A firm that hires out packing lines needs a ceiling-hung, four-axis delta robot to pick goods off a belt and place them, turned as required. Its customers rent for a season. Their operators are new to the machine, drive it into guides and crates, and splash it when they clean. Units move between sites several times a year and must be repairable there.

The robot bolts to the firm's frames. Three plates stand at 120°, up to 25 mm thick, with inner edges 190 mm and outer edges 260 mm from the centre. Each has two M12 holes 28 mm apart, centred at 212 mm radius, with their line 21° off the tangent. For transport, with the arms hanging and the rods off, the unit sits in a cradle with the same plates. Midway between them are slots 200 mm wide. Fixed parts more than 250 mm from the centre must lie in these slots.

The firm's tools fit ISO 9409-1-31.5-4-M5 and use 6 mm air hoses. The control cabinet is separate.

The maker has machining, sheet-metal, painting and assembly shops. It buys castings, forgings, mouldings, extrusions, gears, springs, heat treatment and standard drives.

| Need | Target or limit |
|---|---|
| Volume | 200 a year |
| Goods | 3 kg |
| Working space | 800 mm across, from 870 to 1,050 mm below the plates' top faces |
| Rate with 3 kg | 30 cycles/min, 600 mm across and 70 mm up and down |
| Turning | 180° in 0.5 s, carton 300 × 200 mm, 3 kg |
| Repeatability | 0.5 mm |
| Mass | 85 kg |
| Fixed parts' radius | 480 mm |
| Supply | 220 V, 4.4 kW |
| Protection | IP54 |
| Collision | nothing breaks or drops on the belt; working again in 30 min |
| Drive exchange on site | 2 h |
| Works cost without cabinet | €9,000 |

## Design

## What the belt and the cycle ask

At 15 m/s², 600 mm takes 2√(0.6/15) = 0.40 s and 70 mm takes 0.14 s. Two crossings, four vertical strokes and 0.3 s for gripping make 1.65 s, or 36 cycles a minute. I design for 15 m/s² with 3 kg.

The shoulders lie 220 mm below the plates' top faces, on a 90 mm radius. The arms are 330 mm, the rods 600 mm, and the platform's joint pairs are centred 50 mm from the tool axis. At the far rim, with the cup 1,050 mm below the plates, the shoulder stands at 80° of its 90°. With 500 mm rods it would need 104°, swinging the arm past plumb and in under the body.

## Three choices that shape the robot

| Choice | Option | Result at the brief's limits |
|---|---|---|
| Main motors | in line with the shoulders | fewer gears, but the motor's end stands 112 mm off the slot's centre line; 100 is allowed |
| | **radial, through a bevel pair** | 65 mm off the centre line |
| Fourth axis | motor in the body, telescopic shaft | lighter platform, but two universal joints and a spline work every cycle and still tie the platform when rods come off |
| | **motor on the platform** | about 0.7 kg more to move; leads must flex |
| Rod joints | captive rod ends | nothing lets go before a hard crash overloads a stud |
| | **open cups held by springs** | the rod should come off first |

The in-line figure comes from a reducer shoulder 121 mm along the axis and a motor 176 mm long: (297 − 156)·sin 30° + 48·cos 30° = 112 mm.

## Turning the corner at the shoulder

Each motor axis meets its shoulder axis at 30°. Two spiral bevel gears, 16 teeth, module 4 and 9 mm wide, turn the corner at 1:1. At 3,000 rpm they run at π × 0.064 × 50 = 10 m/s, so they are case-hardened and lapped in pairs. At peak torque the teeth carry 14.3/0.0277 = 520 N.

A bought 25:1 planetary reducer follows. Its tapered roller bearings carry the arm directly.

| Shoulder | Needed | Available |
|---|---|---|
| Speed at mid-crossing | 3.0 × 0.61/(0.33 × 0.88) = 6.3 rad/s, 361°/s | 3,000 rpm/25 = 720°/s |
| Torque | about 80 N m | 4.77 × 25 × 0.9 = 107 rated, 322 peak |
| Holding | about 31 N m (estimate) | brake: 5 × 25 = 125 N m |

The 80 N m assumes that one chain lifts the whole 6.1 kg of goods, platform and half the rods. That is 6.1 × 24.8/0.79 = 191 N in its rods, or 55 N m, plus about 25 N m for rotor, gears and arm. A chain can carry more near the rim, so the rim needs a test.

Shim packs behind the gears set the mesh. A dial gauge reads it through a plugged port. Backlash of 0.2 mm at the 32 mm pitch radius is 0.2/32/25 × 330 = 0.08 mm at the elbow; the setting range ends at 0.26 mm, or 0.11 mm there.

## Letting go in a crash

Each 16 mm ball sits in an acetal cup that ends 2.5 mm short of the equator. The rim therefore slopes at asin(2.5/8) = 18°. Springs near both ends of a rod pair pull with 225 N each, so without friction a cup holds 225/tan 18.2° = 684 N along an upright rod.

With friction of 0.1 to 0.2 I estimate release at 1,000 to 1,900 N. A hardened stud should bear 2,400 N, only about a quarter more, and a 14 × 1 mm stainless tube buckles at π²EI/L² = 4,600 N. The stud's margin stays open: dry acetal on steel can reach 0.3, and from 0.23 the stud would go first. Before release the cups need a slicker material or a steeper rim. Two elastic cords are then to hold the platform; their strength has to be specified.

If one pair carried the platform and goods with its rods 73° off plumb, their worst at the rim, each rod would see 5.2 × 24.8/cos 73°/2 = 220 N. I estimate 360 N of holding force at the full sideways lean of 42°.

## Turning the goods

The carton's inertia is 3 × (0.3² + 0.2²)/12 = 0.033 kg m². Turning it in 0.5 s needs 50 rad/s², or 1.6 N m, and 720°/s. A 100 W servo with a 10:1 reducer gives 2.9 N m and 1,800°/s.

Two bearings 35 mm apart locate the spindle. With the load's centre 50 mm below the cup, 45 N sideways puts 45 × 110.5/35 = 142 N on the upper bearing and 187 N on the lower. A jaw coupling passes the torque and gives sideways, so the small reducer is spared this load.

The 80 mm suction cup holds about 270 N at 0.6 bar. The goods need 3 × 24.8 = 74 N in a straight lift; sideways, the hold depends on friction.

## Pieces for 200 robots a year

Cutting the base from solid would start with a 484 × 206 mm cylinder: 38 litres, or 102 kg of aluminium. Die-casting tools would be spread over only 200 bases a year. Sand casting suits the cost aim. The castings weigh about 23 kg in aluminium (estimate); iron would add about 39 kg and break the mass limit.

| Pieces | Material | Process and what it asks |
|---|---|---|
| Base, drive housings | A356 | sand cast, milled; 1.5° draft on rim, lugs and housings, 3 to 5 mm stock on main faces |
| Upper arms | 7075-T6 | milled plate, two set-ups; edge holes drilled |
| Platform, motor adapters | 6061-T6 | milled |
| Cross pieces, socket ends, wrist housing, cup holder | 6061-T6 | turned, then drilled or milled where needed |
| Cover, line brackets | 5052-H32 | laser-cut flat, countersunk; cover also tapped |
| Rod tubes | stainless 304 | sawn, faced, reamed |
| Ball studs | stainless 420 | turned, hardened, ground |
| Spindle, pivot pins | stainless 303 | turned; spindle also drilled, its seal track ground |
| Ball cups, bushes | acetal | turned |
| Stirrups | stainless 304 | laser-cut, bent, reamed |
| Rod springs | spring steel | coiled |
| Bevel gears | 16MnCr5 | cut, hardened, lapped |
| Gear end plates | C45 | turned |
| Gasket | EPDM | cut from sheet |
| Battery board | FR4 | etched, soldered |

Motors, reducers, coupling, bearings, seals, connectors and suction cup are bought.

## Lines that must flex

Cabinet cables plug into the cover. Inside, every line to the base makes a lap of the bowl, so the cover can be lifted while connected. Each main motor's cables leave above that motor.

Two leads and two hoses follow the rear arm and rods, with loops at shoulder, elbow and platform. Brackets on the platform take their pull before it reaches plugs and elbows. Glide rings pass air into the hollow spindle, so the hoses do not twist.

## Building and repairing

1. Press each dowel into its bare arm, away from the reducer's bearings.
2. Build each drive with reducer, adapter and motor; set the backlash, fill the oil, then screw on the arm.
3. Run a bead of non-hardening sealing compound round each drive's top face, because splashes would creep between bare metal faces to the screw holes and into the bowl. Dowel the drives under the base and screw them from inside the bowl.
4. Build the platform, with the same compound in its joints with small reducer and wrist housing. Hang the rods and hook in the springs.
5. Lay the lines, close the cover and master the axes.

To exchange a drive, the fitter opens the cover, takes off that drive's rods, plugs and lines, and undoes four M10 screws. The drive hangs overhead, and its motor and reducer alone weigh 11 kg, so a lift must carry it before the first screw is loosened. The new drive gets a fresh bead of sealing compound. A 10 mm gauge block between arm and reference pin restores the shoulder's zero. An M5 screw through a socket's back pushes out a worn cup.

## Check against the brief

| Target | Verdict |
|---|---|
| 200 a year | not shown: no dedicated die-casting tools, but the shop hours for 600 arms and 2,400 socket ends a year have to be worked out |
| 3 kg | lifting suction and mid-space drive torque suffice by calculation; sideways grip and rim to be tested |
| Working space | met: 867 to 1,067 mm at full width, 870 to 1,050 asked; shoulder at most 82° of 90° |
| 30 cycles/min | 36 calculated; to be tested |
| 180° in 0.5 s | drive suffices; the cup's grip on cartons is to be tested |
| 0.5 mm | to be tested; each arcminute of reducer play adds 0.10 mm to the bevel gears' 0.11 mm, so the order must limit that play |
| 85 kg | rated mass 78 kg: the pieces add up to about 76.6 kg, lines and oil to about 1 kg (estimates); first unit to be weighed |
| Cradle slots, 480 mm radius | met: motors 130 mm wide in 200 mm slots, ends at 425 mm |
| Frame plates, tools | met: M12 holes 28 mm apart at 212 mm radius, 21° off the tangent; 25 mm plates take 103 mm of the 110 mm bolts; ISO 9409-1-31.5-4-M5 flange, 6 mm hoses |
| 220 V, 4.4 kW | 3.1 kW at the shafts, about 3.9 kW at 80% efficiency; to be tested |
| IP54 | gasket, glands and O-rings, with sealing compound between body and drives, which the model doesn't list yet; the platform's joints with small reducer and wrist housing need it too, and the spindle's open lower bearing must become a 6903-2RS; to be tested |
| Collision | missed: cords are to catch the platform, but a rod pair that comes off at both ends can fall. Before release, a cord must tie each rod to its arm. Its anchors, length and path have to be worked out, so that it stays clear of the links at every swing and lean and lets the cups come off; the model doesn't have these cords yet. Cords, release and repair time to be tested |
| Drive exchange in 2 h | to be tested |
| €9,000 | not costed; served by sand castings, flat laser parts and standard reducers; quotes and shop costs must be added up before release |

I accept these weak spots:

- The bevel pairs add backlash, oil and setting work.
- Dry cups and the coupling's spider wear.
- Above the full-width space the space narrows to 650 mm across, because far-apart shoulder angles would bring a stirrup against its arm or rod.
- The base is thick where pier roofs join the bowl, so the foundry must chill those places.

design.py (build123d, millimetres) builds the pieces and their assembly, and ends with product, the parts list, where each made piece names the folder of its shop programs. Its other words: bodies: what moves as one, the first standing still; joins: how the copies of a body hold; joints: a tree, each at 0 in the pose drawn; stops: copies that meet at the end of a range; loops: pins that close a linkage; couples: gears, screws, belts and cables; springs: their two ends; cables: drawn only; order: each copy with the way it comes from, and how far; show: about six seconds of the product at work; stands: false if it is held, hung or bolted down; mounted: what a wall, door or bench holds; yearly: how many are made in a year; spec: the ratings, loads, sizes and flows of such a product; drives: what moves each axis; tools: tool points with their payload; tolerances: datums, sizes and fits that matter, by piece. Part 1 of 4:

FILE: design.py
"""Four-axis delta picking robot: 3 kg payload, working space 800 mm across."""

import functools
import math

from build123d import *


# ---- Linkage. Heights on the base and the drives count from the shoulder axes.
ARM_WAYS = (-30, 90, 210)  # right, rear and left chain
DRIVE_LAG = 60  # each motor points outward midway between two arms
SHOULDER_R = 90
ARM_L, ROD_L, BALL_SPAN, PLATFORM_R = 330, 600, 80, 50
ARM_POSE, ARM_UP, ARM_DOWN, ARM_ZERO, ARM_STOP = 9, -32, 90, -31, -33  # below level; the arm is mastered at ARM_ZERO, and meets its buffer at ARM_STOP
ELBOW_R = SHOULDER_R + ARM_L * math.cos(math.radians(ARM_POSE))
ELBOW_Z = -ARM_L * math.sin(math.radians(ARM_POSE))
ROD_LEAN = math.degrees(math.asin((ELBOW_R - PLATFORM_R) / ROD_L))
PLATFORM_Z = ELBOW_Z - ROD_L * math.cos(math.radians(ROD_LEAN))

# ---- Threads, fits and castings
PITCH = {3: 0.5, 4: 0.7, 5: 0.8, 6: 1, 8: 1.25, 10: 1.5, 12: 1.75}
TAP_DRILL = {3: 2.5, 4: 3.3, 5: 4.2, 6: 5, 8: 6.8, 10: 8.5}
CLEAR = {3: 3.4, 4: 4.5, 5: 5.5, 6: 6.6, 8: 9, 10: 11, 12: 13.5}
HEAD = {3: 5.5, 4: 7, 5: 8.5, 6: 10, 8: 13, 10: 16, 12: 18}  # ISO 4762
KEY = {3: 2.5, 4: 3, 5: 4, 6: 5, 8: 6, 10: 8, 12: 10}
SINK = 2.24  # ISO 10642 head, in thread diameters
FINE = 1.5  # pitch of glands and panel sockets
PLAY, SPIGOT_PLAY, LEAD_IN = 0.04, 0.08, 0.5
DRAFT, STOCK = 1.5, 3

# ---- Base
RIM_R, RIM_TOP, CONE_TOP, BOWL_R, PAD_Z = 180, 265, 198, 104, 92
LIP_R, SEAT_Z, SEAT_R, RIM_EDGE, LUG_EDGE = 170, 275, 173, 4, 7
WALL, FLOOR_TOP, MOUTH_R, MOUTH_Z, SHELF_Z = 9, 109, 146, 262, 246
LUG_AT, LUG_R, LUG_BOTTOM, LUG_TOP, LUG_BLEND = 208, 34, 220, 298, 28
PARTING_Z = LUG_BOTTOM - STOCK
BOLT_AT, BOLT_SPAN, BOLT_SKEW, BOLT_L, BOLT_WELL_D, BOLT_WELL = 212, 28, 21, 110, 25, 15.5
WASHER = {10: (10.5, 20, 2), 12: (13, 24, 2.5)}  # ISO 7089; the M10 are tightened to 30 N m and the M12 to 50 N m, so that a washer presses the casting with 75 MPa
PIER_IN, PIER_OUT, PIER_W, PIER_TOP, PIER_EDGE, PIER_BLEND = 75, 190, 126, 173, 10, 12
PAD_SCREWS = ((124, 40), (124, -42), (88, -44), (88, 6))  # M10, from inside the bowl
PAD_DOWELS, DOWEL_D, DOWEL_L, DOWEL_PLAY = ((155, 42), (158, -44)), 8, 20, 0.03
SPOT_D, SPOT_Z = 22, 107
PIER_GLAND_D, PIER_GLAND_Z = 25, 125
FLOOR_GLAND_D, FLOOR_GLAND_AT = 12, 24
VENT_D, VENT_AT, VENT_FLATS, VENT_H = 20, (-64, -56), 24, 12  # the brass vent lets condensate out of the bowl
GASKET_R, GASKET_T, GASKET_BED = 153, 2, 1.6
COVER_R, COVER_T, COVER_SCREW_AT, COVER_SCREWS, COVER_TAP = 169, 8, 161, 12, 14
SOCKET_D, POWER_AT, SIGNAL_AT, AIR_AT, AIR_D = 40, (112, 0), (-112, 0), ((112, 52), (-112, 52)), 12
CELL_AT, CELL_D, CELL_L, CELL_HOLDER_D, CELL_CAP_D = (-20, 118), 14.3, 50.3, 24, 18  # IEC size AA, in a holder that opens outside the cover
BOARD_L, BOARD_W, BOARD_T, BOARD_AT, BOARD_HOLES, BOARD_GAP, BOARD_TAP = 90, 60, 1.6, (-20, 0), (82, 52), 6, 5
FLOOR_EARTH, COVER_EARTH, EARTH_TAP, TERMINAL_T = (84, -19), (70, -30), 5.1, 1  # M6 under the front pier and M4 in the cover
BOARD_CORNER, BOARD_PLUG, CELL_PLUG = 3, (-34, -9), (26, -8)

# ---- Shoulder drive. The motor's axis meets the shoulder axis, and a pair of spiral bevel gears turns the corner, at 10 m/s at most.
# They are case-hardened, crowned and lapped in pairs. At the motor's peak of 14.3 N m the teeth carry 520 N: 510 MPa on flanks that bear 1500.
MODULE, TEETH, PRESSURE_ANGLE, SPIRAL, GEAR_W = 4, 16, 20, 35, 9  # the module is the heel's
NORMAL_MODULE = MODULE * math.cos(math.radians(SPIRAL))
ADDENDUM, FLANK_FOOT = 0.9, 0.85  # in normal modules, over and under the pitch cone
CONE = 45 + DRIVE_LAG / 2  # of each gear; their shafts stand at twice this
CONE_L = MODULE * TEETH / 2 / math.sin(math.radians(CONE))
# A pack of shim rings behind each gear is made up from 0.3 to 1.7 in steps of 0.05; a step is 0.04 of backlash.
BACKLASH, SHIM_T = 0.2, 1  # the backlash is set between 0.16 and 0.26, which is 0.07 to 0.11 at the elbow
GEAR_WEB, GEAR_RIM, GEAR_HUB_D, HUB_FILLET = 10, 20, 38, 0.8  # web and rim count from the cones' apex
MESH_R = SHOULDER_R / math.cos(math.radians(DRIVE_LAG))  # the apex: along the motor, from the centre
MESH_T = SHOULDER_R * math.tan(math.radians(DRIVE_LAG))  # and along the shoulder axis, from the arm
CHEEK_IN, CHEEK_OUT, CHEEK_R, CHEEK_RISE, CHEEK_DROP = 148, 197, 62, 28, 16
BOSS_D, BOSS_FACE = 120, 44
CHAMBER_D, CHAMBER_DEPTH, REGISTER_BORE = 76, 36, 86
POCKET, POCKET_FLOOR = ((103, -30), (168, -30), (168, 27), (120, 27), (103, -4)), 48  # thins the block
ZERO_PIN_D, ZERO_PIN_L, ZERO_PIN_SEAT, ZERO_SPOT_D, ZERO_SPOT = 10, 70, 20, 14, 6  # its spot face lies behind the reducer's seat
ADAPTER_T, ADAPTER_CORNER, ADAPTER_FOOT, ADAPTER_EAVES, ADAPTER_RIDGE, ADAPTER_SPIGOT, ADAPTER_SCREW, ADAPTER_LOW = 50, 14, -68, 62, 92, 10, (22, 68), -57
ADAPTER_WELL_D, ADAPTER_WELL, ADAPTER_GROOVE = 14, 14, 5
GAUGE_D, GAUGE_AT, GAUGE_FACE, GAUGE_SPOT_D, GAUGE_TAP, GAUGE_DEPTH = 24, 170, 60, 28, 16, 30  # the plugged port over the oil, through which a dial gauge reaches the teeth
# Gear oil ISO VG 150 goes in at the breather until it runs from a level plug, 7 below the shaft seals; the teeth dip by their whole width
PLUG_AT, OIL_LEVEL, PLUG_D, PLUG_PITCH = 27, -16.5, 8, 1
PAD_TAP, ADAPTER_TAP, REDUCER_TAP, PLUG_TAP = 23, 16, 11, 12  # depths of thread
CORD, RING_GROOVE_W, RING_GROOVE = 2, 2.8, 1.55  # O-ring grooves
CHAMBER_RING, MOTOR_RING, REDUCER_RING = 83, 114, 92  # O-ring bores
MOTOR_FACE = CHEEK_OUT + ADAPTER_T
# 130 mm servo flange: pilot 110, four M8 on 145, shaft 22 x 55 with a 6 mm key
MOTOR_W, MOTOR_FLANGE, MOTOR_PILOT_D, MOTOR_PILOT, MOTOR_PCD, MOTOR_SHAFT_D, MOTOR_SHAFT_L = 130, 12, 110, 6, 145, 22, 55
MOTOR_BODY, MOTOR_SHIELD, MOTOR_END, MOTOR_CAP_D, MOTOR_SHOULDER = 112, 140, 176, 96, 7
POWER_PLUG, ENCODER_PLUG, PLUG_H = (90, -46), (76, -148), 17  # height and place on the motor
SERVICE_WAY, SERVICE_AT = 17, -80
PANEL_AT, PANEL_W, PLATE_SIZE, PLATE_AT, SEAM = 61, 44, (34, 30), -44, 0.8  # a flat panel down each side, with the rating plate's pad
# Size 090 flange reducer: pilot 95, eight M5 on 109; output to ISO 9409-1-50-7-M6
REDUCER_FLANGE_D, REDUCER_FLANGE, REDUCER_PILOT_D, REDUCER_PILOT, REDUCER_PCD, REDUCER_SCREWS = 118, 7, 95, 10, 109, 8
OUTPUT_D, OUTPUT_PCD, OUTPUT_FACE, OUTPUT_PIN_D, OUTPUT_PIN_DEPTH = 63, 50, 7, 6, 8  # the pin hole is H7
INPUT_D, INPUT_L, STAGE_RATIO = 16, 23, 5
MOTOR_MOUNT, INPUT_MOUNT = MOTOR_FACE - MESH_R - MOTOR_SHOULDER - SHIM_T, 34  # from the apex to the face of each hub
KEYS = {MOTOR_SHAFT_D: (6, 13.8, 40), INPUT_D: (5, 10.3, 18)}  # DIN 6885: width, the floor of the gear's keyway from the axis, and length
KEY_ROOM, KEY_BACK = 0.3, 2
# A gear slides on cold, H6 on h6, over a key fitted without play (70 MPa at peak torque); an end plate and a screw in the shaft draw it against its shims
SHAFT_PLAY, END_PLATE_T, END_TAP = 0.015, 5, {8: 19, 5: 12.5}  # DIN 332 DS centre holes
SHAFT_ENDS = {MOTOR_SHAFT_D: (8, 28, 30), INPUT_D: (5, 22, 22)}  # the screw, the end plate's diameter, and that of the DIN 988 shim rings

# ---- Upper arm: x runs from the shoulder to the elbow balls
ARM_T, ARM_TOP, ARM_HUB_R, ARM_HOLE_D, ARM_EDGE, ARM_WELL_D, ARM_WELL = 20, 56, 40, 25, 1, 11, 6.5
ARM_CORNERS = ((10, ARM_TOP, 0), (349, ARM_TOP, 48), (353, 8, 20), (345, -19, 20), (286, -19, 3), (286, -9, 6), (10, 0, 0))  # x, y, radius
HUMP_AT, HUMP_R, ROOT_BLEND = (10, 34), 30, 20
WINDOW_R, EYE_AT, EYE_D, CHORD = 3.5, (305, 29), 26, 13
WINDOW_TOP = ARM_TOP - CHORD
WINDOWS = tuple(((a, low), (b, low - 1), (c, WINDOW_TOP), (d, WINDOW_TOP)) for a, b, c, d, low in (
    (54, 76, 93, 60, 14), (101, 123, 142, 107, 13), (150, 173, 193, 156, 12), (191, 226, 245, 210, 11), (242, 282, 282, 264, 10)))
SLIT_Y, SLIT_W, CLAMP_X, CLAMP_Y, CLAMP_TAP = -5, 4, 310, -19, 27
SLIT = ((ARM_L - 4, SLIT_Y), (290, SLIT_Y), (281, -14))
CROSS_D, CROSS_COLLAR_D, CROSS_COLLAR = 18, 22, 3
ARM_DOWEL_L, ARM_DOWEL_PROUD, ARM_DOWEL_GRIP = 16, OUTPUT_PIN_DEPTH - 1, 0.02  # the m6 dowel is pressed into the arm, and stops short of the floor of the flange's pin hole
ARM_SEAT_D = OUTPUT_D - PLAY + SPIGOT_PLAY  # room round the flange, so that seat and dowel go on together
# To master an axis, its brake is released and the arm is lifted by hand until a gauge block on its top edge touches the pin over the shoulder.
# Without the block the pin lies 10 degrees beyond the stop, out of the arm's reach.
ZERO_BLOCK = 10
ZERO_PIN_Z = (ARM_TOP + ZERO_BLOCK + ZERO_PIN_D / 2) / math.cos(math.radians(ARM_ZERO))
# The stop is a buffer on a pad under the bowl: the drive's peak of 322 N m is 4.3 kN there, and presses it in by 3 mm or 2 degrees
BUFFER_AT, BUFFER_D, BUFFER_H, BUFFER_STUD, BUFFER_SPOT_D, BUFFER_PAD_DRAFT = 75, 30, 17, 10, 32, 7
CORD_AT, CORD_D, EYE_SHANK, EYE_TAP, EYE_COLLAR, EYE_RING, EYE_WIRE = 262, 5, 12, 13.5, 2, 11, 3  # a catch cord hangs from an M5 eye screw under each side arm

# ---- Ball joints and rods
BALL_D, STUD_NECK_D, STUD_FILLET, STUD_REACH, STUD_COLLAR_D, STUD_COLLAR, STUD_FLATS, STUD_THREAD = 16, 7, 0.8, 20, 12, 4, 10, 13
BOSS_W = BALL_SPAN - 2 * STUD_REACH
# The cups are the overload release: each ends CUP_RIM short of its ball's equator, so only the springs hold it on.
# Without friction a cup holds 680 N along an upright rod and 360 N at full lean; with it, it lets go at 1000 to 1900 N. A stud bears 2400 N, and a rod buckles at 4600 N.
CUP_D, CUP_BACK, CUP_RIM, CUP_PROUD, CUP_HOLE_D, CUP_GRIP = 20, 10, 2.5, 0.3, 3, 0.1
BALL_OFFSET = 3  # from the rod's axis toward its partner
DOME_R, DOME_NECK, DOME_FLAT, DOME_RAMP, SOCKET_L = 14, 30, 17, 30, 58
TUBE_D, TUBE_WALL = 14, 1
# A spigot is centred by a land at each end, holds its glue between them, stops on its shoulder and is clocked by a dowel
TUBE_SEAT_D, SPIGOT_L, SPIGOT_LANDS, GLUE_GAP, ROD_DOWEL_D, ROD_DOWEL_L, ROD_DOWEL_AT, TUBE_VENT_D = 12.2, 24, (7, 4), 0.3, 3, 6, 3.5, 2
PIN_AT, PIN_D, PIN_GRIP, PIN_HEAD_D, PIN_HEAD, PIN_TAIL, CLIP_D, CLIP_T = 49, 4, 0.02, 8, 1, 3, 3.2, 0.6
STIRRUP_T, STIRRUP_W, STIRRUP_GAP, STIRRUP_REACH, HOOK_NOTCH, HOOK_WAIST = 3, 12, 20, 17.5, 3.6, 7
BUSH_D, BUSH_FLANGE_D, BUSH_FLANGE, BUSH_NECK = 6, 9, 2.7, STIRRUP_T + 0.2
PIN_HALF = STIRRUP_GAP / 2 + BUSH_NECK + 0.3
# 24 N/mm: a spring pulls with 225 N once the rods have given 1.7 of its stretch, 900 MPa in its hooks, and springs back from the further 5.5 that lifts a cup off its ball.
SPRING_D, SPRING_WIRE, SPRING_COILS, SPRING_STRETCH = 17, 2.8, 9, 11
HOOK_R = (SPRING_D - SPRING_WIRE) / 2
HOOK_REACH = STIRRUP_T + HOOK_R - math.sqrt((HOOK_R - SPRING_WIRE / 2)**2 - HOOK_WAIST**2 / 4)  # from a stirrup's back to the wire that lies round its waist
SPRING_L = BALL_SPAN - 2 * (STIRRUP_REACH - HOOK_REACH)
ARM_TIES_AT, TIES_AT = (126, 226), (130, 300, 470)  # along the rear arm and down its rods

# ---- Platform and axis 4. Heights count from the plane of the six balls.
STAR_T, STAR_END, STAR_BLEND, STAR_EDGE, HUB_D, HUB_STEP, FOOT_D, HUB_BOTTOM, WRIST_TURN = 20, 59, 8, 1, 80, -18, 75, -26, -15
WELL_D, WELL_FLOOR, REGISTER_D, REGISTER, WRIST_SCREW_AT, WRIST_WELL_D, WRIST_WELL = 42, -18, 48, 3, 30, 8, 4.5
BRACKET_AT, BRACKET_W, BRACKET_T, BRACKET_SCREWS, BRACKET_TAP, BRACKET_TIES, BRACKET_NOTCH = 38.5, 16, 5, (1, -11), 9, (39, 28), (6, 1.5)  # the ties lie below the sweep of the rods' pivot pins
BRACKET_SHOULDER, BRACKET_EYE, BRACKET_HEAD_W = 46, 78, 12
# Size 040 reducer: pilot 26, four M4 on 34, shaft 10 with a 3 mm key; 40 mm servo flange: pilot 30, M4 on 46, shaft 8
SMALL_D, SMALL_PILOT_D, SMALL_PCD, SMALL_SHAFT_D, SMALL_SHAFT_L, SMALL_KEY, SMALL_L, SMALL_RATIO = 40, 26, 34, 10, 23, 3, 50, 10
SERVO_W, SERVO_PILOT_D, SERVO_PCD, SERVO_SHAFT_D, SERVO_FLANGE, SERVO_L, SERVO_CAP_D, SERVO_CAP, SERVO_PLUG_Z = 40, 30, 46, 8, 5, 52, 54, 18, 44
SERVO_POWER_D, SERVO_SIGNAL = 8, (5, 9)  # a round socket and an oblong one: neither takes the other's plug
WRIST_OUTLINE = ((35, HUB_BOTTOM), (35, -42), (26, -68), (26, -88), (22, -108))  # radius, height
WRIST_BOTTOM = WRIST_OUTLINE[-1][1]
RIB_GROOVES, RIB_GROOVE_W, RIB_GROOVE = range(-46, -66, -4), 2, 1  # turned rings on the upper taper
# The spindle grows in steps from the top down, so that nothing is pushed over a seat or a seal's track that it could mark.
UPPER_BEARING, LOWER_BEARING, BEARING_W, UPPER_BEARING_Z, WRIST_ROOM_Z = (15, 28), (17, 30), 7, -73, -44  # 6902 and 6903
TRACK_D, TRACK_TOP, GLIDE_D, GLIDE_W = 16, -76, 18, 2.4  # a greased glide ring runs on the ground track at 0.25 m/s at most, and an O-ring presses it
SEAL_BORE, SEAL_ZS, SEAL_GROOVE_D, SEAL_W, PORT_Z, PORT_WAYS, PORT_FACE = 16.2, (-78, -94), 21.4, 2.65, -86, (30, 150), 24
STUB_D, CENTRE_D, CIRCLIP_D, CIRCLIP_T, AIR_BORE = 12, 4, 14.3, 1, 5
# Size 14 backlash-free jaw coupling, 30 x 35, one hub bored 10 with a DIN 6885 keyway, sliding fit D10, and the other 12.
# It passes the reducer's torque and gives sideways and endways, so the spindle stands in its own two bearings alone.
COUPLING_TOP, COUPLING_D, COUPLING_HUB, COUPLING_GAP, COUPLING_SLIT, COUPLING_SCREW_AT, COUPLING_KEYWAY, KEYWAY_PLAY = -28, 30, 11, 13, 1, (10.5, 4), 1.4, 0.06
JAW_BORE, JAW_H, JAW_ANGLE, SPIDER_BORE, SPIDER_CORE, SPIDER_T, SPIDER_PIP, SPIDER_GRIP = 16, 11.5, 45, 10.5, 15, 10, 1, 1  # a tooth is SPIDER_GRIP degrees wider than its gap
COUPLING_ROOM_D, COUPLING_FLOOR = 36, -65
SPINDLE_TOP = COUPLING_TOP - COUPLING_HUB - COUPLING_GAP
STUB_Z = SPINDLE_TOP - COUPLING_HUB
ACCESS_D, ACCESS_FACE, ACCESS_SPOT_D, ACCESS_DEPTH = 8, 23.5, 11, 15  # the plugged way to the lower hub's screw, at the back
TOOL_D, TOOL_PCD, TOOL_RECESS_D, TOOL_RECESS, TOOL_PIN_D, TOOL_T, TOOL_FACE = 40, 31.5, 20, 4, 5, 9, -119  # ISO 9409-1-31.5-4-M5
ZERO_NOTCH, ZERO_NOTCH_AT, ZERO_NOTCH_TOP = 3, 17.5, -103  # a 3 mm gauge enters the notches of flange and housing at axis 4's zero
HOLDER_FLANGE, HOLDER_D, HOLDER_L, STEM_D, STEM_PITCH, STEM_L = 6, 22, 22, 13.157, 1.337, 9  # G1/4
SUCKER_D, SUCKER_L = 80, 24  # flat, with a ribbed face: 270 N at 0.6 bar, over twice what 3 kg asks at 15 m/s2
TOOL_Z = TOOL_FACE - HOLDER_L - SUCKER_L
SHOULDER_Z = -PLATFORM_Z - TOOL_Z  # the cup's lip is at z = 0

UP, DOWN = (Align.CENTER, Align.CENTER, Align.MIN), (Align.CENTER, Align.CENTER, Align.MAX)
CUT = Mode.SUBTRACT
TAPER = math.tan(math.radians(DRAFT))


# ---------------------------------------------------------------- Sketches and features that several pieces use
def polar(radius, angle):
    return radius * math.cos(math.radians(angle)), radius * math.sin(math.radians(angle))


def circle_of(diameter, count, start=0):
    return [polar(diameter / 2, start + 360 * k / count) for k in range(count)]


def turned(point, angle):
    v = Vector(*point).rotate(Axis.Z, angle)
    return v.X, v.Y


def outline(corners):
    """A face through (x, y) or (x, y, corner radius)."""
    points = [c[:2] for c in corners]
    area = sum(a[0] * b[1] - b[0] * a[1] for a, b in zip(points, points[1:] + points[:1]))
    with BuildSketch() as face:
        Polygon(*(points if area > 0 else points[::-1]), align=None)
        for x, y, radius in (c for c in corners if len(c) > 2 and c[2]):
            fillet(face.vertices().sort_by_distance((x, y, 0))[0], radius)
    return face.sketch


def section(corners):
    """A half section of (radius, z), to revolve about Z."""
    return Plane.XZ * outline(corners)


def hole(d, depth, lead=0):
    """Cuts down from each current location; lead chamfers the mouth."""
    Cylinder(d / 2, depth, align=DOWN, mode=CUT)
    if lead:
        Cone(d / 2, d / 2 + lead, lead, align=DOWN, mode=CUT)


def drill_depth(size, depth):
    return depth + math.ceil(2.5 * PITCH[size])


def tapped(size, depth):
    hole(size, depth)
    hole(TAP_DRILL[size], drill_depth(size, depth))


def sunk(size, depth):
    hole(CLEAR[size], depth, (SINK * size - CLEAR[size]) / 2)


def ring(bore, outside, z0, z1, mode=Mode.ADD):
    revolve(section([(bore / 2, z0), (outside / 2, z0), (outside / 2, z1), (bore / 2, z1)]), Axis.Z, mode=mode)


def facing(origin, way):
    """A location on a face whose outward normal is way."""
    return Plane(origin, z_dir=way).location


# In a drive's frame X runs out along the motor, and the shoulder axis passes through SHOULDER, its Z toward the gears.
SHOULDER = Rot(0, 0, DRIVE_LAG) * Pos(SHOULDER_R, 0, 0) * Rot(90, 0, 0)
REDUCER_SEAT = SHOULDER * Pos(0, 0, BOSS_FACE) * Rot(0, 180, 0)
CHEEK = Plane((CHEEK_OUT, 0, 0), x_dir=(0, 1, 0), z_dir=(1, 0, 0)).location
MOTOR = Plane((MOTOR_FACE, 0, 0), x_dir=(0, -1, 0), z_dir=(-1, 0, 0)).location
ZERO_SEAT = SHOULDER * facing((0, ZERO_PIN_Z, BOSS_FACE + ZERO_SPOT), (0, 0, -1))
DRIVE_WAYS = [way - DRIVE_LAG for way in ARM_WAYS]
BOLTS = [turned((BOLT_AT + x, y), way) for way in ARM_WAYS for x, y in circle_of(BOLT_SPAN, 2, 90 + BOLT_SKEW)]
BASE_SCREWS = [turned(p, way) for way in DRIVE_WAYS for p in PAD_SCREWS]
BASE_DOWELS = [turned(p, way) for way in DRIVE_WAYS for p in PAD_DOWELS]
BASE_EARTH = turned(FLOOR_EARTH, DRIVE_WAYS[0])
FLOOR_GLANDS = circle_of(2 * FLOOR_GLAND_AT, 4, 45)
PIER_GLANDS = [facing((*polar(PIER_OUT, way), PIER_GLAND_Z), (*polar(1, way), 0)) for way in DRIVE_WAYS]
COVER_HOLES = circle_of(2 * COVER_SCREW_AT, COVER_SCREWS, 15)
BOARD_SCREWS = [(BOARD_AT[0] + i * BOARD_HOLES[0] / 2, BOARD_AT[1] + j * BOARD_HOLES[1] / 2) for i in (-1, 1) for j in (-1, 1)]
REDUCER_HOLES = circle_of(REDUCER_PCD, REDUCER_SCREWS, 22.5)
OUTPUT_PIN, *OUTPUT_HOLES = circle_of(OUTPUT_PCD, 8, 180)
MOTOR_HOLES = circle_of(MOTOR_PCD, 4, 45)
ADAPTER_HOLES = [(side * ADAPTER_SCREW[0], ADAPTER_SCREW[1]) for side in (-1, 1)]
BUFFER_SEATS = [Rot(0, 0, way - DRIVE_LAG) * SHOULDER * Rot(0, 0, -ARM_STOP) * facing((BUFFER_AT, ARM_TOP + BUFFER_H, 0), (0, -1, 0)) for way in ARM_WAYS]
GAUGE_PORT = facing((GAUGE_AT, -GAUGE_FACE, 0), (0, -1, 0))
LOW_SCREW = facing((CHEEK_IN - ADAPTER_LOW * TAPER, 0, ADAPTER_LOW), (-1, 0, 0))
LEVEL_PLUGS = [facing((side * CHEEK_R, OIL_LEVEL, PLUG_AT), (side, 0, 0)) for side in (-1, 1)]
DRAIN_PLUG = facing((0, ADAPTER_FOOT, PLUG_AT), (0, -1, 0))
CLAMP_SCREW = facing((CLAMP_X, CLAMP_Y, 0), (0, -1, 0))
ARM_BELLY = Edge.make_line(ARM_CORNERS[-1][:2], ARM_CORNERS[-2][:2])
ARM_EYE = Plane(ARM_BELLY @ ((CORD_AT - ARM_CORNERS[-1][0]) / ARM_BELLY.length), x_dir=ARM_BELLY % 0, z_dir=(ARM_BELLY % 0).rotate(Axis.Z, -90)).location
PLATFORM_STUDS = [Rot(0, 0, way) * facing((PLATFORM_R, side * BOSS_W / 2, 0), (0, side, 0)) for way in ARM_WAYS for side in (-1, 1)]
SMALL_HOLES = circle_of(SMALL_PCD, 4, 45 + WRIST_TURN)
WRIST_HOLES = circle_of(2 * WRIST_SCREW_AT, 4, WRIST_TURN)
SERVO_HOLES = circle_of(SERVO_PCD, 2, 45)
TOOL_HOLES, TOOL_PIN = circle_of(TOOL_PCD, 4, 45), polar(TOOL_PCD / 2, 0)
PORTS = [Plane((*polar(PORT_FACE, way), PORT_Z), x_dir=(0, 0, 1), z_dir=(*polar(1, way), 0)).location for way in PORT_WAYS]
BRACKET_SEATS = [Plane((*polar(BRACKET_AT, way), 0), x_dir=(*polar(1, way + 90), 0), z_dir=(*polar(1, way), 0)).location for way in PORT_WAYS]
COUPLING_SCREW = facing((-COUPLING_SCREW_AT[0], COUPLING_SCREW_AT[1], COUPLING_HUB / 2), (0, 1, 0))
ACCESS = Rot(0, 0, WRIST_TURN) * facing((-COUPLING_SCREW_AT[0], ACCESS_FACE, STUB_Z + COUPLING_HUB / 2), (0, 1, 0))


# ---------------------------------------------------------------- Base and cover
def lug_plan():
    with BuildSketch() as plan:
        with Locations((LUG_AT, 0)):
            Rectangle(LUG_AT - LIP_R + WALL, 2 * LUG_R, align=(Align.MAX, Align.CENTER))
            Circle(LUG_R)
    return plan.sketch


@functools.cache
def base_skin():
    """The outside of the base as cast, with stock on the faces that are machined."""
    low, rise = PAD_Z - STOCK, RIM_TOP - PARTING_Z
    lug = lug_plan()
    with BuildPart() as pier:
        with Locations((PIER_IN - WALL, 0, low)):
            Box(PIER_OUT - PIER_IN + WALL, PIER_W, PIER_TOP - low, align=(Align.MIN, Align.CENTER, Align.MIN))
        fillet([e for e in pier.edges() if e.center().Z > low + 1 and e.center().X > PIER_IN], PIER_EDGE)
    with BuildPart() as post:
        extrude(Plane.XY.offset(PARTING_Z) * lug, LUG_TOP + STOCK - PARTING_Z, taper=DRAFT)
        fillet(post.faces().sort_by(Axis.Z)[-1].edges(), LUG_EDGE)
    with BuildPart() as pad:
        Cone(BUFFER_D / 2 + BUFFER_H * math.tan(math.radians(BUFFER_PAD_DRAFT - ARM_STOP)), BUFFER_D / 2, BUFFER_H, align=DOWN)
    with BuildPart() as skin:
        knee = RIM_R - (PARTING_Z - CONE_TOP) * TAPER
        revolve(section([(0, low), (BOWL_R, low), (knee, CONE_TOP, 24), (RIM_R, PARTING_Z), (0, PARTING_Z)]), Axis.Z)
        with Locations(*[Rot(0, 0, way) for way in DRIVE_WAYS]):
            add(pier.part)
        fillet([e for e in skin.edges(Select.NEW) if e.center().Z > low + 1], PIER_BLEND)
        with Locations(*[seat * Pos(0, 0, STOCK - 1) for seat in BUFFER_SEATS]):
            add(pad.part)
        split(bisect_by=Plane.XY.offset(low))
        with BuildSketch(Plane.XY.offset(PARTING_Z)) as plan:
            Circle(RIM_R)
            with PolarLocations(0, 3, ARM_WAYS[0]):
                add(lug)
            fillet([v for v in plan.vertices() if abs(math.hypot(v.X, v.Y) - RIM_R) < 0.01 and abs(v.Y) > 1], LUG_BLEND)
        extrude(amount=rise, taper=DRAFT)
        fillet(skin.faces().sort_by(Axis.Z)[-1].edges(), RIM_EDGE)
        with PolarLocations(0, 3, ARM_WAYS[0]):
            add(post.part)
        revolve(section([(0, RIM_TOP - 1), (LIP_R + 4, RIM_TOP - 1), (LIP_R + 4, RIM_TOP), (LIP_R, RIM_TOP, 3), (LIP_R - 1, SEAT_Z + STOCK), (0, SEAT_Z + STOCK)]), Axis.Z)
    return skin.part


@functools.cache
def base_room():
    """The cored inside of the bowl and of its three piers."""
    with BuildPart() as pocket:
        with Locations((PIER_IN - 2 * WALL, 0, FLOOR_TOP)):
            Box(PIER_OUT - PIER_IN + WALL, PIER_W - 2 * WALL + 4, PIER_TOP - WALL - FLOOR_TOP, align=(Align.MIN, Align.CENTER, Align.MIN))
        fillet(pocket.edges(), 3)
    with BuildPart() as room:
        inside = RIM_R - WALL - 1
        revolve(section([(0, FLOOR_TOP), (BOWL_R + 1, FLOOR_TOP, 8), (inside, CONE_TOP + 3, 15), (inside, SHELF_Z, 6), (MOUTH_R, MOUTH_Z), (MOUTH_R, LUG_TOP + STOCK), (0, LUG_TOP + STOCK)]), Axis.Z)
        with Locations(*[Rot(0, 0, way) for way in DRIVE_WAYS]):
            add(pocket.part)
    return room.part


def make_base():
    skin, room = base_skin(), base_room()
    with BuildPart() as base:
        add(skin)
        add(room, mode=CUT)
        # The motor walls are parted from the bowl at its floor, so that their slanted reducer seats can be bored
        ring(0, 3 * RIM_R, PAD_Z - 2 * STOCK, PAD_Z, CUT)
        ring(0, 3 * RIM_R, LUG_TOP, LUG_TOP + 2 * STOCK, CUT)
        ring(0, 2 * SEAT_R, SEAT_Z, LUG_TOP, CUT)
        ring(0, 2 * GASKET_R, SEAT_Z - GASKET_BED, SEAT_Z, CUT)
        ring(2 * RIM_R + 2, 3 * RIM_R, PARTING_Z - 1, LUG_BOTTOM, CUT)
        with Locations(*[(*p, LUG_TOP) for p in BOLTS]):
            hole(CLEAR[12], LUG_TOP - PARTING_Z)
            hole(BOLT_WELL_D, BOLT_WELL)
        with Locations(*[(*p, SEAT_Z) for p in COVER_HOLES]):
            tapped(5, COVER_TAP)
        with Locations(*[(*p, FLOOR_TOP + STOCK) for p in BASE_SCREWS]):
            hole(SPOT_D, FLOOR_TOP + STOCK - SPOT_Z)
            hole(CLEAR[10], FLOOR_TOP + STOCK - PAD_Z)
        with Locations((*BASE_EARTH, FLOOR_TOP + STOCK)):
            hole(SPOT_D, FLOOR_TOP + STOCK - SPOT_Z)
            hole(6, FLOOR_TOP + STOCK - PAD_Z)
        with Locations(*[facing((*p, PAD_Z), (0, 0, -1)) for p in BASE_DOWELS]):
            hole(DOWEL_D + DOWEL_PLAY, FLOOR_TOP - PAD_Z, LEAD_IN)
        with Locations(*[(*p, FLOOR_TOP) for p in FLOOR_GLANDS]):
            hole(FLOOR_GLAND_D, FLOOR_TOP - PAD_Z)
        with Locations((*VENT_AT, FLOOR_TOP)):
            hole(VENT_D, FLOOR_TOP - PAD_Z)
        with Locations(*PIER_GLANDS):
            hole(PIER_GLAND_D, WALL)
        with Locations(*BUFFER_SEATS):
            Cylinder(BUFFER_SPOT_D / 2, BUFFER_H, align=UP, mode=CUT)
            hole(8, 2 * BUFFER_STUD)
    return base.part


def cover_plan():
    with BuildSketch() as plan:
        Circle(COVER_R)
        with Locations(POWER_AT, SIGNAL_AT):
            Circle(SOCKET_D / 2 + 0.25, mode=CUT)
    return plan.sketch


def make_top_cover():
    with BuildPart() as cover:
        extrude(cover_plan(), COVER_T)
        with Locations(*[(*p, COVER_T) for p in COVER_HOLES]):
            sunk(5, COVER_T)
        with Locations(*[(*p, COVER_T) for p in AIR_AT]):
            hole(AIR_D, COVER_T)
        with Locations((*CELL_AT, COVER_T)):
            hole(CELL_HOLDER_D, COVER_T)
        with Locations(*[facing((*p, 0), (0, 0, -1)) for p in BOARD_SCREWS]):
            hole(3, BOARD_TAP)
            hole(TAP_DRILL[3], BOARD_TAP + 1)
        with Locations(facing((*COVER_EARTH, 0), (0, 0, -1))):
            hole(4, EARTH_TAP)
            hole(TAP_DRILL[4], EARTH_TAP + 1.1)
    return cover.part


def make_cover_gasket():
    with BuildPart() as gasket:
        ring(2 * MOUTH_R, 2 * GASKET_R - 1, 0, GASKET_T)
    return gasket.part


def board_plan():
    with BuildSketch() as plan:
        RectangleRounded(BOARD_L, BOARD_W, BOARD_CORNER)
        with GridLocations(*BOARD_HOLES, 2, 2):
            Circle(1.6, mode=CUT)
    return plan.sketch


def make_battery_board():
    with BuildPart() as board:
        extrude(board_plan(), BOARD_T)
    return board.part


# ---------------------------------------------------------------- Shoulder drive
def cheek_plan():
    """The oval motor wall, across Y and up Z; it is widest at the parting."""
    r = CHEEK_R - 1
    with BuildSketch() as plan:
        with BuildLine():
            ThreePointArc((r, CHEEK_RISE), (0, CHEEK_RISE + r), (-r, CHEEK_RISE))
            Polyline((-r, CHEEK_RISE), (-CHEEK_R, 0), (-r, -CHEEK_DROP))
            ThreePointArc((-r, -CHEEK_DROP), (0, -CHEEK_DROP - r), (r, -CHEEK_DROP))
            Polyline((r, -CHEEK_DROP), (CHEEK_R, 0), (r, CHEEK_RISE))
        make_face()
    return plan.sketch


@functools.cache
def housing_skin():
    """The outside of a drive housing as cast. It parts level with the shoulder axis."""
    grow, high, deep = PAD_Z * TAPER, PAD_Z + STOCK, CHEEK_R + CHEEK_DROP
    half, out, front = PIER_W / 2 + grow, PIER_OUT + grow, CHEEK_OUT + STOCK + 2
    along, across = polar(1, 90 - DRIVE_LAG)
    behind = BOSS_FACE + 2  # the block keeps behind the reducer's flange
    block = outline([(PIER_IN, -half, PIER_EDGE), (out, -half, PIER_EDGE + grow), (out, half, PIER_EDGE + grow),
                     ((behind + across * half) / along, half, PIER_EDGE), (PIER_IN, (along * PIER_IN - behind) / across, PIER_EDGE)])
    side = outline([(CHEEK_IN, 0), (CHEEK_IN + deep * TAPER, -deep), (front - deep * TAPER, -deep), (front, 0), (front - high * TAPER, high), (CHEEK_IN, high)])
    with BuildPart() as cheek:
        extrude(Plane.YZ * cheek_plan(), front)
        extrude(Plane.XZ * side, 2 * CHEEK_R, both=True, mode=Mode.INTERSECT)
    seat, rim = BOSS_FACE - STOCK, BOSS_D / 2 + 1
    with BuildPart() as boss:
        revolve(section([(0, 0), (BOSS_D / 2, 0), (BOSS_D / 2, 61, 4), (54, 67, 4), (54, 83, 8), (46, 98, 8), (46, MESH_T), (0, MESH_T)]), Axis.Z)
        extrude(Plane.YZ * outline([(-rim, 0), (rim, 0), (rim, seat), (0, seat - rim * TAPER), (-rim, seat)]), rim, both=True, mode=CUT)
    with BuildPart() as pocket:
        extrude(Plane.XY.offset(high) * outline([(*corner, 8) for corner in POCKET]), POCKET_FLOOR - high, taper=2 * DRAFT)
        fillet(pocket.edges().group_by(Axis.Z)[0], 3)
    with BuildPart() as skin:
        add(SHOULDER * boss.part)
        split(bisect_by=Plane.YZ.offset(CHEEK_OUT - WALL), keep=Keep.BOTTOM)
        extrude(block, high, taper=DRAFT)
        add(cheek.part)
        add(pocket.part, mode=CUT)
    return skin.part


@functools.cache
def housing_room():
    """The cored way of the reducer, from print to print."""
    with BuildPart() as room:
        revolve(section([(0, 10), (44.5, 10), (44.5, 78, 3), (37, 81, 3), (37, 156, 3), (24, 160, 3), (24, 220), (0, 220)]), Axis.Z)
    return SHOULDER * room.part


def make_drive_housing():
    skin, room = housing_skin(), housing_room()
    with BuildPart() as housing:
        add(skin)
        add(room, mode=CUT)
        with Locations((0, 0, PAD_Z)):
            Cylinder(2 * PIER_OUT, 2 * STOCK, align=UP, mode=CUT)
        with Locations(*[(*p, PAD_Z) for p in PAD_SCREWS]):
            tapped(10, PAD_TAP)
        with Locations(*[(*p, PAD_Z) for p in PAD_DOWELS]):
            hole(DOWEL_D - 0.02, DOWEL_L / 2, LEAD_IN)
            hole(DOWEL_D - 0.2, DOWEL_L / 2 + 2)
        with Locations(CHEEK):
            Cylinder(2 * CHEEK_R, 3 * STOCK, align=UP, mode=CUT)
            hole(REGISTER_BORE, ADAPTER_SPIGOT + 1, 1)
            hole(CHAMBER_D, CHAMBER_DEPTH)
            with Locations(*ADAPTER_HOLES):
                tapped(8, ADAPTER_TAP)
        with Locations(REDUCER_SEAT):
            Cylinder(BOSS_D, 3 * STOCK, align=UP, mode=CUT)
            hole(REDUCER_PILOT_D, REDUCER_PILOT + 1, 1)
            with Locations(*REDUCER_HOLES):
                tapped(5, REDUCER_TAP)
        with Locations(GAUGE_PORT):
            Cylinder(GAUGE_SPOT_D / 2, WALL, align=UP, mode=CUT)
            hole(GAUGE_D, GAUGE_TAP)
            hole(GAUGE_D - FINE, GAUGE_DEPTH)
        with Locations(LOW_SCREW):
            sunk(8, CHEEK_OUT - CHEEK_IN)
            Cylinder(SINK * 4, 1, align=UP, mode=CUT)
        with Locations(ZERO_SEAT):
            Cylinder(ZERO_SPOT_D / 2, ZERO_SPOT, align=UP, mode=CUT)
            hole(ZERO_PIN_D - 0.02, ZERO_PIN_SEAT, LEAD_IN)
            hole(ZERO_PIN_D - 0.2, ZERO_PIN_SEAT + 2)
    return housing.part


def adapter_plan():
    return outline([(-CHEEK_R, ADAPTER_FOOT, ADAPTER_CORNER), (CHEEK_R, ADAPTER_FOOT, ADAPTER_CORNER), (CHEEK_R, ADAPTER_EAVES, ADAPTER_CORNER),
                    (0, ADAPTER_RIDGE, CHEEK_R), (-CHEEK_R, ADAPTER_EAVES, ADAPTER_CORNER)])


FILL_PLUG = facing((0, adapter_plan().bounding_box().max.Y, PLUG_AT), (0, 1, 0))


def plug_depth(place):
    """From a plug's seat until its hole is wholly open to the gears' room."""
    return math.ceil(math.hypot(place.position.X, place.position.Y) - CHAMBER_D / 2 + 5)


def groove_sizes(bore):
    return bore + CORD - RING_GROOVE_W, bore + CORD + RING_GROOVE_W


def ring_groove(bore):
    """The face groove of an O-ring, cut down from the current location."""
    with BuildPart() as groove:
        ring(*groove_sizes(bore), -RING_GROOVE, 0)
    return groove.part


ADAPTER_SPIGOT_D, ADAPTER_GROOVE_D = REGISTER_BORE - SPIGOT_PLAY, REGISTER_BORE - 2 * RING_GROOVE


def make_motor_adapter():
    """Z runs from the motor wall out to the motor's face; Y is up."""
    plan, motor_groove = adapter_plan(), ring_groove(MOTOR_RING)
    with BuildPart() as adapter:
        extrude(plan, ADAPTER_T)
        chamfer(adapter.edges().group_by(Axis.Z)[-1], LEAD_IN)
        ring(0, ADAPTER_SPIGOT_D, -ADAPTER_SPIGOT, 0)
        chamfer(adapter.edges().group_by(Axis.Z)[0], LEAD_IN)
        ring(ADAPTER_GROOVE_D, REGISTER_BORE + 2, -ADAPTER_GROOVE - RING_GROOVE_W / 2, RING_GROOVE_W / 2 - ADAPTER_GROOVE, CUT)
        with Locations((0, 0, ADAPTER_T)):
            hole(MOTOR_PILOT_D, MOTOR_PILOT + 0.5, LEAD_IN)
            hole(CHAMBER_D, ADAPTER_T + ADAPTER_SPIGOT)
            add(motor_groove, mode=CUT)
            with Locations(*MOTOR_HOLES):
                tapped(8, ADAPTER_TAP)
            with Locations(*ADAPTER_HOLES):
                hole(CLEAR[8], ADAPTER_T)
                hole(ADAPTER_WELL_D, ADAPTER_WELL)
        with Locations(facing((0, ADAPTER_LOW, 0), (0, 0, -1))):
            tapped(8, ADAPTER_TAP)
        for place in (FILL_PLUG, *LEVEL_PLUGS, DRAIN_PLUG):
            with Locations(place):
                hole(PLUG_D, PLUG_TAP)
                hole(PLUG_D - PLUG_PITCH, plug_depth(place))
    return adapter.part


# A gear's apex is its origin, and its hub lies down Z. Its teeth follow a spiral that crosses every line from the apex at the same angle.
# TOOTH_PLANE stands square to that spiral at the heel, in the gap on X: x runs across the gap, y up the teeth.
PITCH_LINE = Vector(math.sin(math.radians(CONE)), 0, -math.cos(math.radians(CONE)))
TOOTH_UP = Vector(-PITCH_LINE.Z, 0, PITCH_LINE.X)
TOOTH_PLANE = Plane(Plane(PITCH_LINE * CONE_L, x_dir=(0, 1, 0), z_dir=PITCH_LINE).location * Rot(0, SPIRAL, 0))
TOE = 1 - GEAR_W / CONE_L


def twist(share):
    """How far the spiral has turned about Z at that share of the way from apex to heel."""
    return math.degrees(math.log(share) * math.tan(math.radians(SPIRAL)) / math.sin(math.radians(CONE)))

def flank(height, side):
    """The point of the spherical involute on one side of the gap that lies height modules up TOOTH_PLANE."""
    pitch, share = math.radians(CONE), 1
    base = math.asin(math.sin(pitch) * math.cos(math.atan(math.tan(math.radians(PRESSURE_ANGLE)) * MODULE / NORMAL_MODULE)))

    def involute(cone):
        roll = math.acos(math.cos(cone) / math.cos(base))
        return roll / math.sin(base) - math.atan(math.tan(roll) / math.sin(base))

    for _ in range(12):  # along the spiral until the point lies in the plane
        cone = pitch + math.atan(height * NORMAL_MODULE / CONE_L / share)
        half = math.degrees(math.pi / (2 * TEETH) + BACKLASH / (2 * MODULE * TEETH) + involute(cone) - involute(pitch))
        point = TOOTH_PLANE.to_local_coords(Vector(*polar(math.sin(cone), twist(share) + side * half), -math.cos(cone)) * CONE_L * share)
        share -= point.Z * NORMAL_MODULE / MODULE / CONE_L
    return Vector(point.X, point.Y)


def gap_line():
    """Down one flank, round the root and up the other flank."""
    near, far = ([flank(height, side) for height in (ADDENDUM + 0.15, 0, -FLANK_FOOT)] for side in (1, -1))
    with BuildLine() as line:
        down = ThreePointArc(*near)
        TangentArc(near[-1], far[-1], tangent=down % 1)
        ThreePointArc(*far[::-1])
    return Wire(line.edges())


def on_cone(share, height):
    """(radius, z) at that share of the way from apex to heel, height modules over the pitch cone."""
    point = (PITCH_LINE * CONE_L + TOOTH_UP * height * NORMAL_MODULE) * share
    return point.X, point.Z


def gear_section(bore, mount):
    """From the bore's mouth at the hub, round the outside, to its mouth under the teeth."""
    r, hub, rise = bore / 2, GEAR_HUB_D / 2, math.tan(math.radians(90 - CONE))
    heel, toe = on_cone(1, ADDENDUM), on_cone(TOE, ADDENDUM)
    return [(r, LEAD_IN - mount), (r + LEAD_IN, -mount), (hub - LEAD_IN, -mount), (hub, LEAD_IN - mount), (hub, -GEAR_RIM, HUB_FILLET), (heel[0] - (heel[1] + GEAR_RIM) * rise, -GEAR_RIM),
            heel, toe, (toe[0] - (toe[1] + GEAR_WEB) * rise, -GEAR_WEB), (r, -GEAR_WEB)]


@functools.cache
def tooth_gap():
    line, shares = gap_line(), [0.88 * TOE + (1.12 - 0.88 * TOE) * k / 5 for k in range(6)]
    face = TOOTH_PLANE * Face(Wire([*line.edges(), Edge.make_line(line @ 1, line @ 0)]))
    with BuildPart() as gap:
        loft([Rot(0, 0, twist(share)) * scale(face, share, about=(0, 0, 0), mode=Mode.PRIVATE).face() for share in shares])
    return gap.part


def bevel_gear(bore, mount, gap):
    key_w, key_top, _ = KEYS[bore]
    with BuildPart() as gear:
        revolve(section(gear_section(bore, mount)), Axis.Z)
        with PolarLocations(0, TEETH):
            add(gap, mode=CUT)
        Box(key_top, key_w, mount, align=(Align.MIN, Align.CENTER, Align.MAX), mode=CUT)
    return gear.part


def make_motor_gear():
    return bevel_gear(MOTOR_SHAFT_D, MOTOR_MOUNT, tooth_gap())


def make_reducer_gear():
    """Its spiral has the other hand."""
    return bevel_gear(INPUT_D, INPUT_MOUNT, mirror(tooth_gap(), Plane.XZ))


def end_plate_section(shaft):
    """It bears on the gear's web, on z = 0, and takes a countersunk screw."""
    screw, r = SHAFT_ENDS[shaft][0], SHAFT_ENDS[shaft][1] / 2
    bore, mouth = CLEAR[screw] / 2, SINK * screw / 2
    return [(bore, 0), (r, 0), (r, END_PLATE_T - LEAD_IN), (r - LEAD_IN, END_PLATE_T), (mouth, END_PLATE_T), (bore, END_PLATE_T - mouth + bore)]


def end_plate(shaft):
    with BuildPart() as plate:
        revolve(section(end_plate_section(shaft)), Axis.Z)
    return plate.part


def make_motor_end_plate():
    return end_plate(MOTOR_SHAFT_D)


def make_reducer_end_plate():
    return end_plate(INPUT_D)


def shaft_key(shaft):
    """A round-ended key as it lies in its shaft, on +X; z counts from the shaft's end."""
    width, top, length = KEYS[shaft]
    with BuildPart() as key:
        with BuildSketch(Plane.YZ.offset(top - KEY_ROOM)):
            with Locations((0, -KEY_BACK - length / 2)):
                SlotOverall(length, width, rotation=90)
        extrude(amount=-width)
    return key.part


# The main motor, bought as one unit: its shaft points along Z from the flange face, its boxes stand up along Y.
SERVICE = facing((*polar(MOTOR_W / 2 + 16, -90 - SERVICE_WAY), SERVICE_AT), (*polar(1, -90 - SERVICE_WAY), 0))


def motor_box(width, top, z0, z1, lid=0, edge=4):
    """A box that stands out along Y. lid: the height of its lid, which shows as a seam and four screws."""
    middle, length = (z0 + z1) / 2, abs(z1 - z0)
    with BuildPart() as box:
        with Locations((0, top / 2, middle)):
            Box(width, abs(top), length)
        fillet(box.edges(), edge)
        if lid:
            face = Plane((0, top, middle), x_dir=(1, 0, 0), z_dir=(0, top, 0))
            with BuildSketch(face.offset(-lid)):
                Rectangle(width + 2, length + 2)
                RectangleRounded(width - 2 * SEAM, length - 2 * SEAM, edge - SEAM, mode=CUT)
            extrude(amount=SEAM, mode=CUT)
            with Locations(face):
                with GridLocations(width - 4 * edge, length - 4 * edge, 2, 2):
                    hole(7, 3)
                    Cylinder(2.75, 3, align=DOWN)
                    hole(KEY[3], 1.5)
    return box.part


def make_motor_frame():
    r = MOTOR_W / 2
    boxes = [motor_box(54, POWER_PLUG[0], -16, -78, lid=22), motor_box(52, ENCODER_PLUG[0], -MOTOR_BODY + 4, -MOTOR_SHIELD, lid=7), motor_box(44, -102, -14, -48, lid=16),
             motor_box(26, -82, -MOTOR_BODY + 6, -MOTOR_SHIELD + 8)]
    with BuildPart() as frame:
        with BuildSketch():
            Rectangle(MOTOR_W, MOTOR_W)
            Circle(82.5, mode=Mode.INTERSECT)
            with Locations(*MOTOR_HOLES):
                Circle(CLEAR[8] / 2, mode=CUT)
        extrude(amount=-MOTOR_FLANGE)
        with BuildSketch(Plane.XY.offset(-MOTOR_FLANGE)):
            Circle(r)
            with Locations(*[Rot(0, 0, 45 + 90 * k + rib) * Pos(r, 0) for k in range(4) for rib in (-18, -6, 6, 18)]):
                Rectangle(10, 8, mode=CUT)
            with GridLocations(2 * PANEL_AT + 10, 0, 2, 1):
                Rectangle(10, PANEL_W, mode=CUT)
        extrude(amount=MOTOR_FLANGE - MOTOR_BODY)
        revolve(section([(0, MOTOR_PILOT), (MOTOR_PILOT_D / 2 - 0.6, MOTOR_PILOT), ((MOTOR_PILOT_D - PLAY) / 2, MOTOR_PILOT - 0.6), ((MOTOR_PILOT_D - PLAY) / 2, 0), (0, 0)]), Axis.Z)
        revolve(section([(0, -MOTOR_BODY), (r - 2, -MOTOR_BODY), (r - 2, -MOTOR_BODY - 2), (r, -MOTOR_BODY - 2), (r, -MOTOR_SHIELD + 8, 3), (r - 6, -MOTOR_SHIELD, 3), (0, -MOTOR_SHIELD)]), Axis.Z)
        for box in boxes:
            add(box)
        for side in (-1, 1):
            with Locations(Plane((side * PANEL_AT, 0, PLATE_AT), x_dir=(0, 0, 1), z_dir=(side, 0, 0)).location):
                Box(*PLATE_SIZE, 1, align=UP)
            with Locations(facing((*polar(r + 1, 90 + side * 55), (-MOTOR_BODY - MOTOR_SHIELD) / 2 + 3), (*polar(1, 90 + side * 55), 0))):
                Cylinder(3.5, 4, align=DOWN)
                hex_socket(3, 0, 2)
        with Locations(SERVICE):
            Cylinder(15, 24, align=DOWN)
        with Locations(*[(*p, -MOTOR_SHIELD) for p in circle_of(108, 4, 45)]):
            Cylinder(3.5, 3, align=DOWN)
        with Locations(facing((0, POWER_PLUG[0], POWER_PLUG[1]), (0, 1, 0))):
            hole(20, 8)
        revolve(section([(0, MOTOR_PILOT), (20, MOTOR_PILOT), (20, -1), (16, -1), (16, -2), (26, -2), (26, -17), (55, -17), (55, -93), (20, -93), (20, -105), (48, -105), (48, -134), (9, -134), (9, -MOTOR_SHIELD), (0, -MOTOR_SHIELD)]), Axis.Z, mode=CUT)
    return frame.part


def make_motor_end_cap():
    r, box = MOTOR_CAP_D / 2, motor_box(52, ENCODER_PLUG[0], -MOTOR_SHIELD + 12, -MOTOR_END + 3, lid=7)
    with BuildPart() as cap:
        revolve(section([(0, -MOTOR_SHIELD), (r, -MOTOR_SHIELD), (r, -MOTOR_END + 4, 3), (r - 4, -MOTOR_END, 2), (0, -MOTOR_END)]), Axis.Z)
        add(box)
        split(bisect_by=Plane.XY.offset(-MOTOR_SHIELD), keep=Keep.BOTTOM)
        ring(0, 2 * r - 22, -MOTOR_END + 3, -MOTOR_SHIELD, CUT)
        with Locations(*[facing((*p, -MOTOR_END), (0, 0, -1)) for p in circle_of(2 * r - 12, 6)]):
            hole(8, 4)
            Cylinder(2.75, 4, align=DOWN)
        with Locations(facing((0, ENCODER_PLUG[0], ENCODER_PLUG[1] - 8), (0, 1, 0))):
            hole(16, 8)
        with Locations((0, 0, -MOTOR_END)):
            Box(44, 16, 0.5, align=UP, mode=CUT)  # the label's recess
    return cap.part


def make_motor_stator():
    with BuildPart() as stator:
        revolve(section([(33, -32), (36, -32), (36, -20, 4), (51, -20, 4), (51, -32), (55, -32), (55, -78), (51, -78), (51, -90, 4), (36, -90, 4), (36, -78), (33, -78)]), Axis.Z)
    return stator.part


def make_motor_rotor():
    shaft, screw, key = (MOTOR_SHAFT_D - SHAFT_PLAY) / 2, SHAFT_ENDS[MOTOR_SHAFT_D][0], shaft_key(MOTOR_SHAFT_D)
    with BuildPart() as rotor:
        revolve(section([(0, MOTOR_SHAFT_L), (shaft - 1, MOTOR_SHAFT_L), (shaft, MOTOR_SHAFT_L - 1), (shaft, MOTOR_SHOULDER), (12.48, MOTOR_SHOULDER), (12.48, -17.05), (15, -17.05), (15, -32),
                         (32.4, -32), (32.4, -78), (11, -78), (11, -92.95), (8.48, -92.95), (8.48, -136), (4.48, -136), (4.48, -160), (0, -160)]), Axis.Z)
        with Locations((0, 0, MOTOR_SHAFT_L)):
            add(key, mode=CUT)
            tapped(screw, END_TAP[screw])
    return rotor.part


def annulus(bore, outside, z0, z1):
    with BuildPart() as piece:
        ring(bore, outside, z0, z1)
    return piece.part


def sealed_bearing(bore, outside, z0, z1):
    step = (outside - bore) / 7
    with BuildPart() as bearing:
        ring(bore, outside, z0, z1)
        for z in (z0, z1 - 0.6):
            ring(bore + 2 * step, outside - 2 * step, z, z + 0.6, CUT)
    return bearing.part


def lip_seal(shaft, bore, z0, z1):
    """Its lip faces the oil at z1."""
    r, lip = bore / 2, shaft / 2
    with BuildPart() as seal:
        revolve(section([(lip, z0), (r, z0), (r, z1), (r - 2, z1), (r - 2, z0 + 2), (lip + 2.5, z0 + 2), (lip + 1.5, z1 - 1), (lip, z1 - 1)]), Axis.Z)
    return seal.part


def make_motor_shaft_seal():
    return lip_seal(25, 40, -1, MOTOR_PILOT)


def make_motor_front_bearing():
    return sealed_bearing(25, 52, -17, -2)  # 6205


def make_motor_rear_bearing():
    return sealed_bearing(17, 40, -105, -93)  # 6203


def make_motor_brake():
    with BuildPart() as brake:
        ring(26, 90, -134, -116)  # coil and springs
        ring(17.1, 80, -116, -111)  # armature and lining
        ring(30, 90, -111, -108)
    return brake.part


def make_motor_encoder():
    with BuildPart() as encoder:
        ring(9, 48, -162, -MOTOR_SHIELD)
        ring(0, 52, -165, -162)
    return encoder.part


def angle_plug(d, pin_d, cable_d):
    """A keyed round plug on z = 0, whose cable leaves along X."""
    with BuildPart() as plug:
        Cylinder(d / 2 - 1, PLUG_H, align=UP)
        fillet(plug.edges().sort_by(Axis.Z)[-1], 2.5)
        with BuildSketch():
            Circle(d / 2 + 1)
            with PolarLocations(d / 2 + 1.5, 12):
                Circle(1.5, mode=CUT)
        extrude(amount=4)
        Cylinder(pin_d / 2, 8, align=DOWN)
        with Locations(facing((d / 2 + 5, 0, PLUG_H - 6.5), (1, 0, 0))):
            Cylinder(cable_d / 2 + 1.5, d / 2, align=DOWN)
            hole(cable_d, 6)
    return plug.part


POWER_D, SIGNAL_D, LEAD_D, EARTH_D, HOSE_D = 8, 7, 5, 3.4, 6


def make_power_plug():
    return angle_plug(28, 20, POWER_D)


def make_encoder_plug():
    return angle_plug(22, 16, SIGNAL_D)


BRANCH_D, BRANCH_END = 7, Pos(-45, 0, 18) * Rot(0, 17, 0)


def make_service_lead():
    """The brake release lead that hangs under the front motor: plug, cores, sleeve, free plug and a short branch. Z points away from the motor."""
    with BuildPart() as lead:
        revolve(section([(0, 0), (15, 0), (15, -10), (19, -10), (19, 6), (17, 8), (17, 22), (19, 23), (19, 30), (17.5, 31), (17.5, 36), (20.5, 37), (20.5, 52, 2), (0, 52)]), Axis.Z)
        way = [(0, 0, 50), (0, 0, 76), (3, 0, 106), (-14, 0, 126)]
        for x, y in circle_of(11, 5):
            core = Edge.make_spline([Vector(p) + Vector(x, y, x * k / 4) for k, p in enumerate(way)], [Vector(0, 0, 1), Vector(-1, 0, 0.35)])
            sweep(Face(Wire.make_circle(2.4, Plane(core @ 0, z_dir=core % 0))), core)
        with Locations(Pos(1, 0, 80) * Rot(0, 14, 0)):
            Cylinder(15, 24)
        with Locations(Pos(-12, 0, 125) * Rot(0, -72, 0)):
            Cylinder(13, 8, align=UP)
            with Locations((0, 0, 8)):
                Cylinder(16, 18, align=UP)
        with Locations(facing((0, 0, 12), (-1, 0, 0))):
            Cylinder(BRANCH_D / 2, -BRANCH_END.position.X, align=UP)
        with Locations(BRANCH_END):
            Cylinder(BRANCH_D / 2 + 1.5, 22, align=DOWN)
            Cylinder(BRANCH_D / 2, 8, align=UP)
    return lead.part


def make_service_connector():
    """The flat free socket that is moulded onto the lead's branch."""
    with BuildPart() as connector:
        Box(11, 24, 54, align=UP)
        fillet(connector.edges().filter_by(Axis.Z), 2)
        Cylinder(BRANCH_D / 2, 8, align=UP, mode=CUT)
        with Locations((0, 0, 54)):
            Box(7, 20, 8, align=DOWN, mode=CUT)
    return connector.part


# The main reducer, bought as one unit
INPUT_SHOULDER = MESH_T - INPUT_MOUNT - SHIM_T
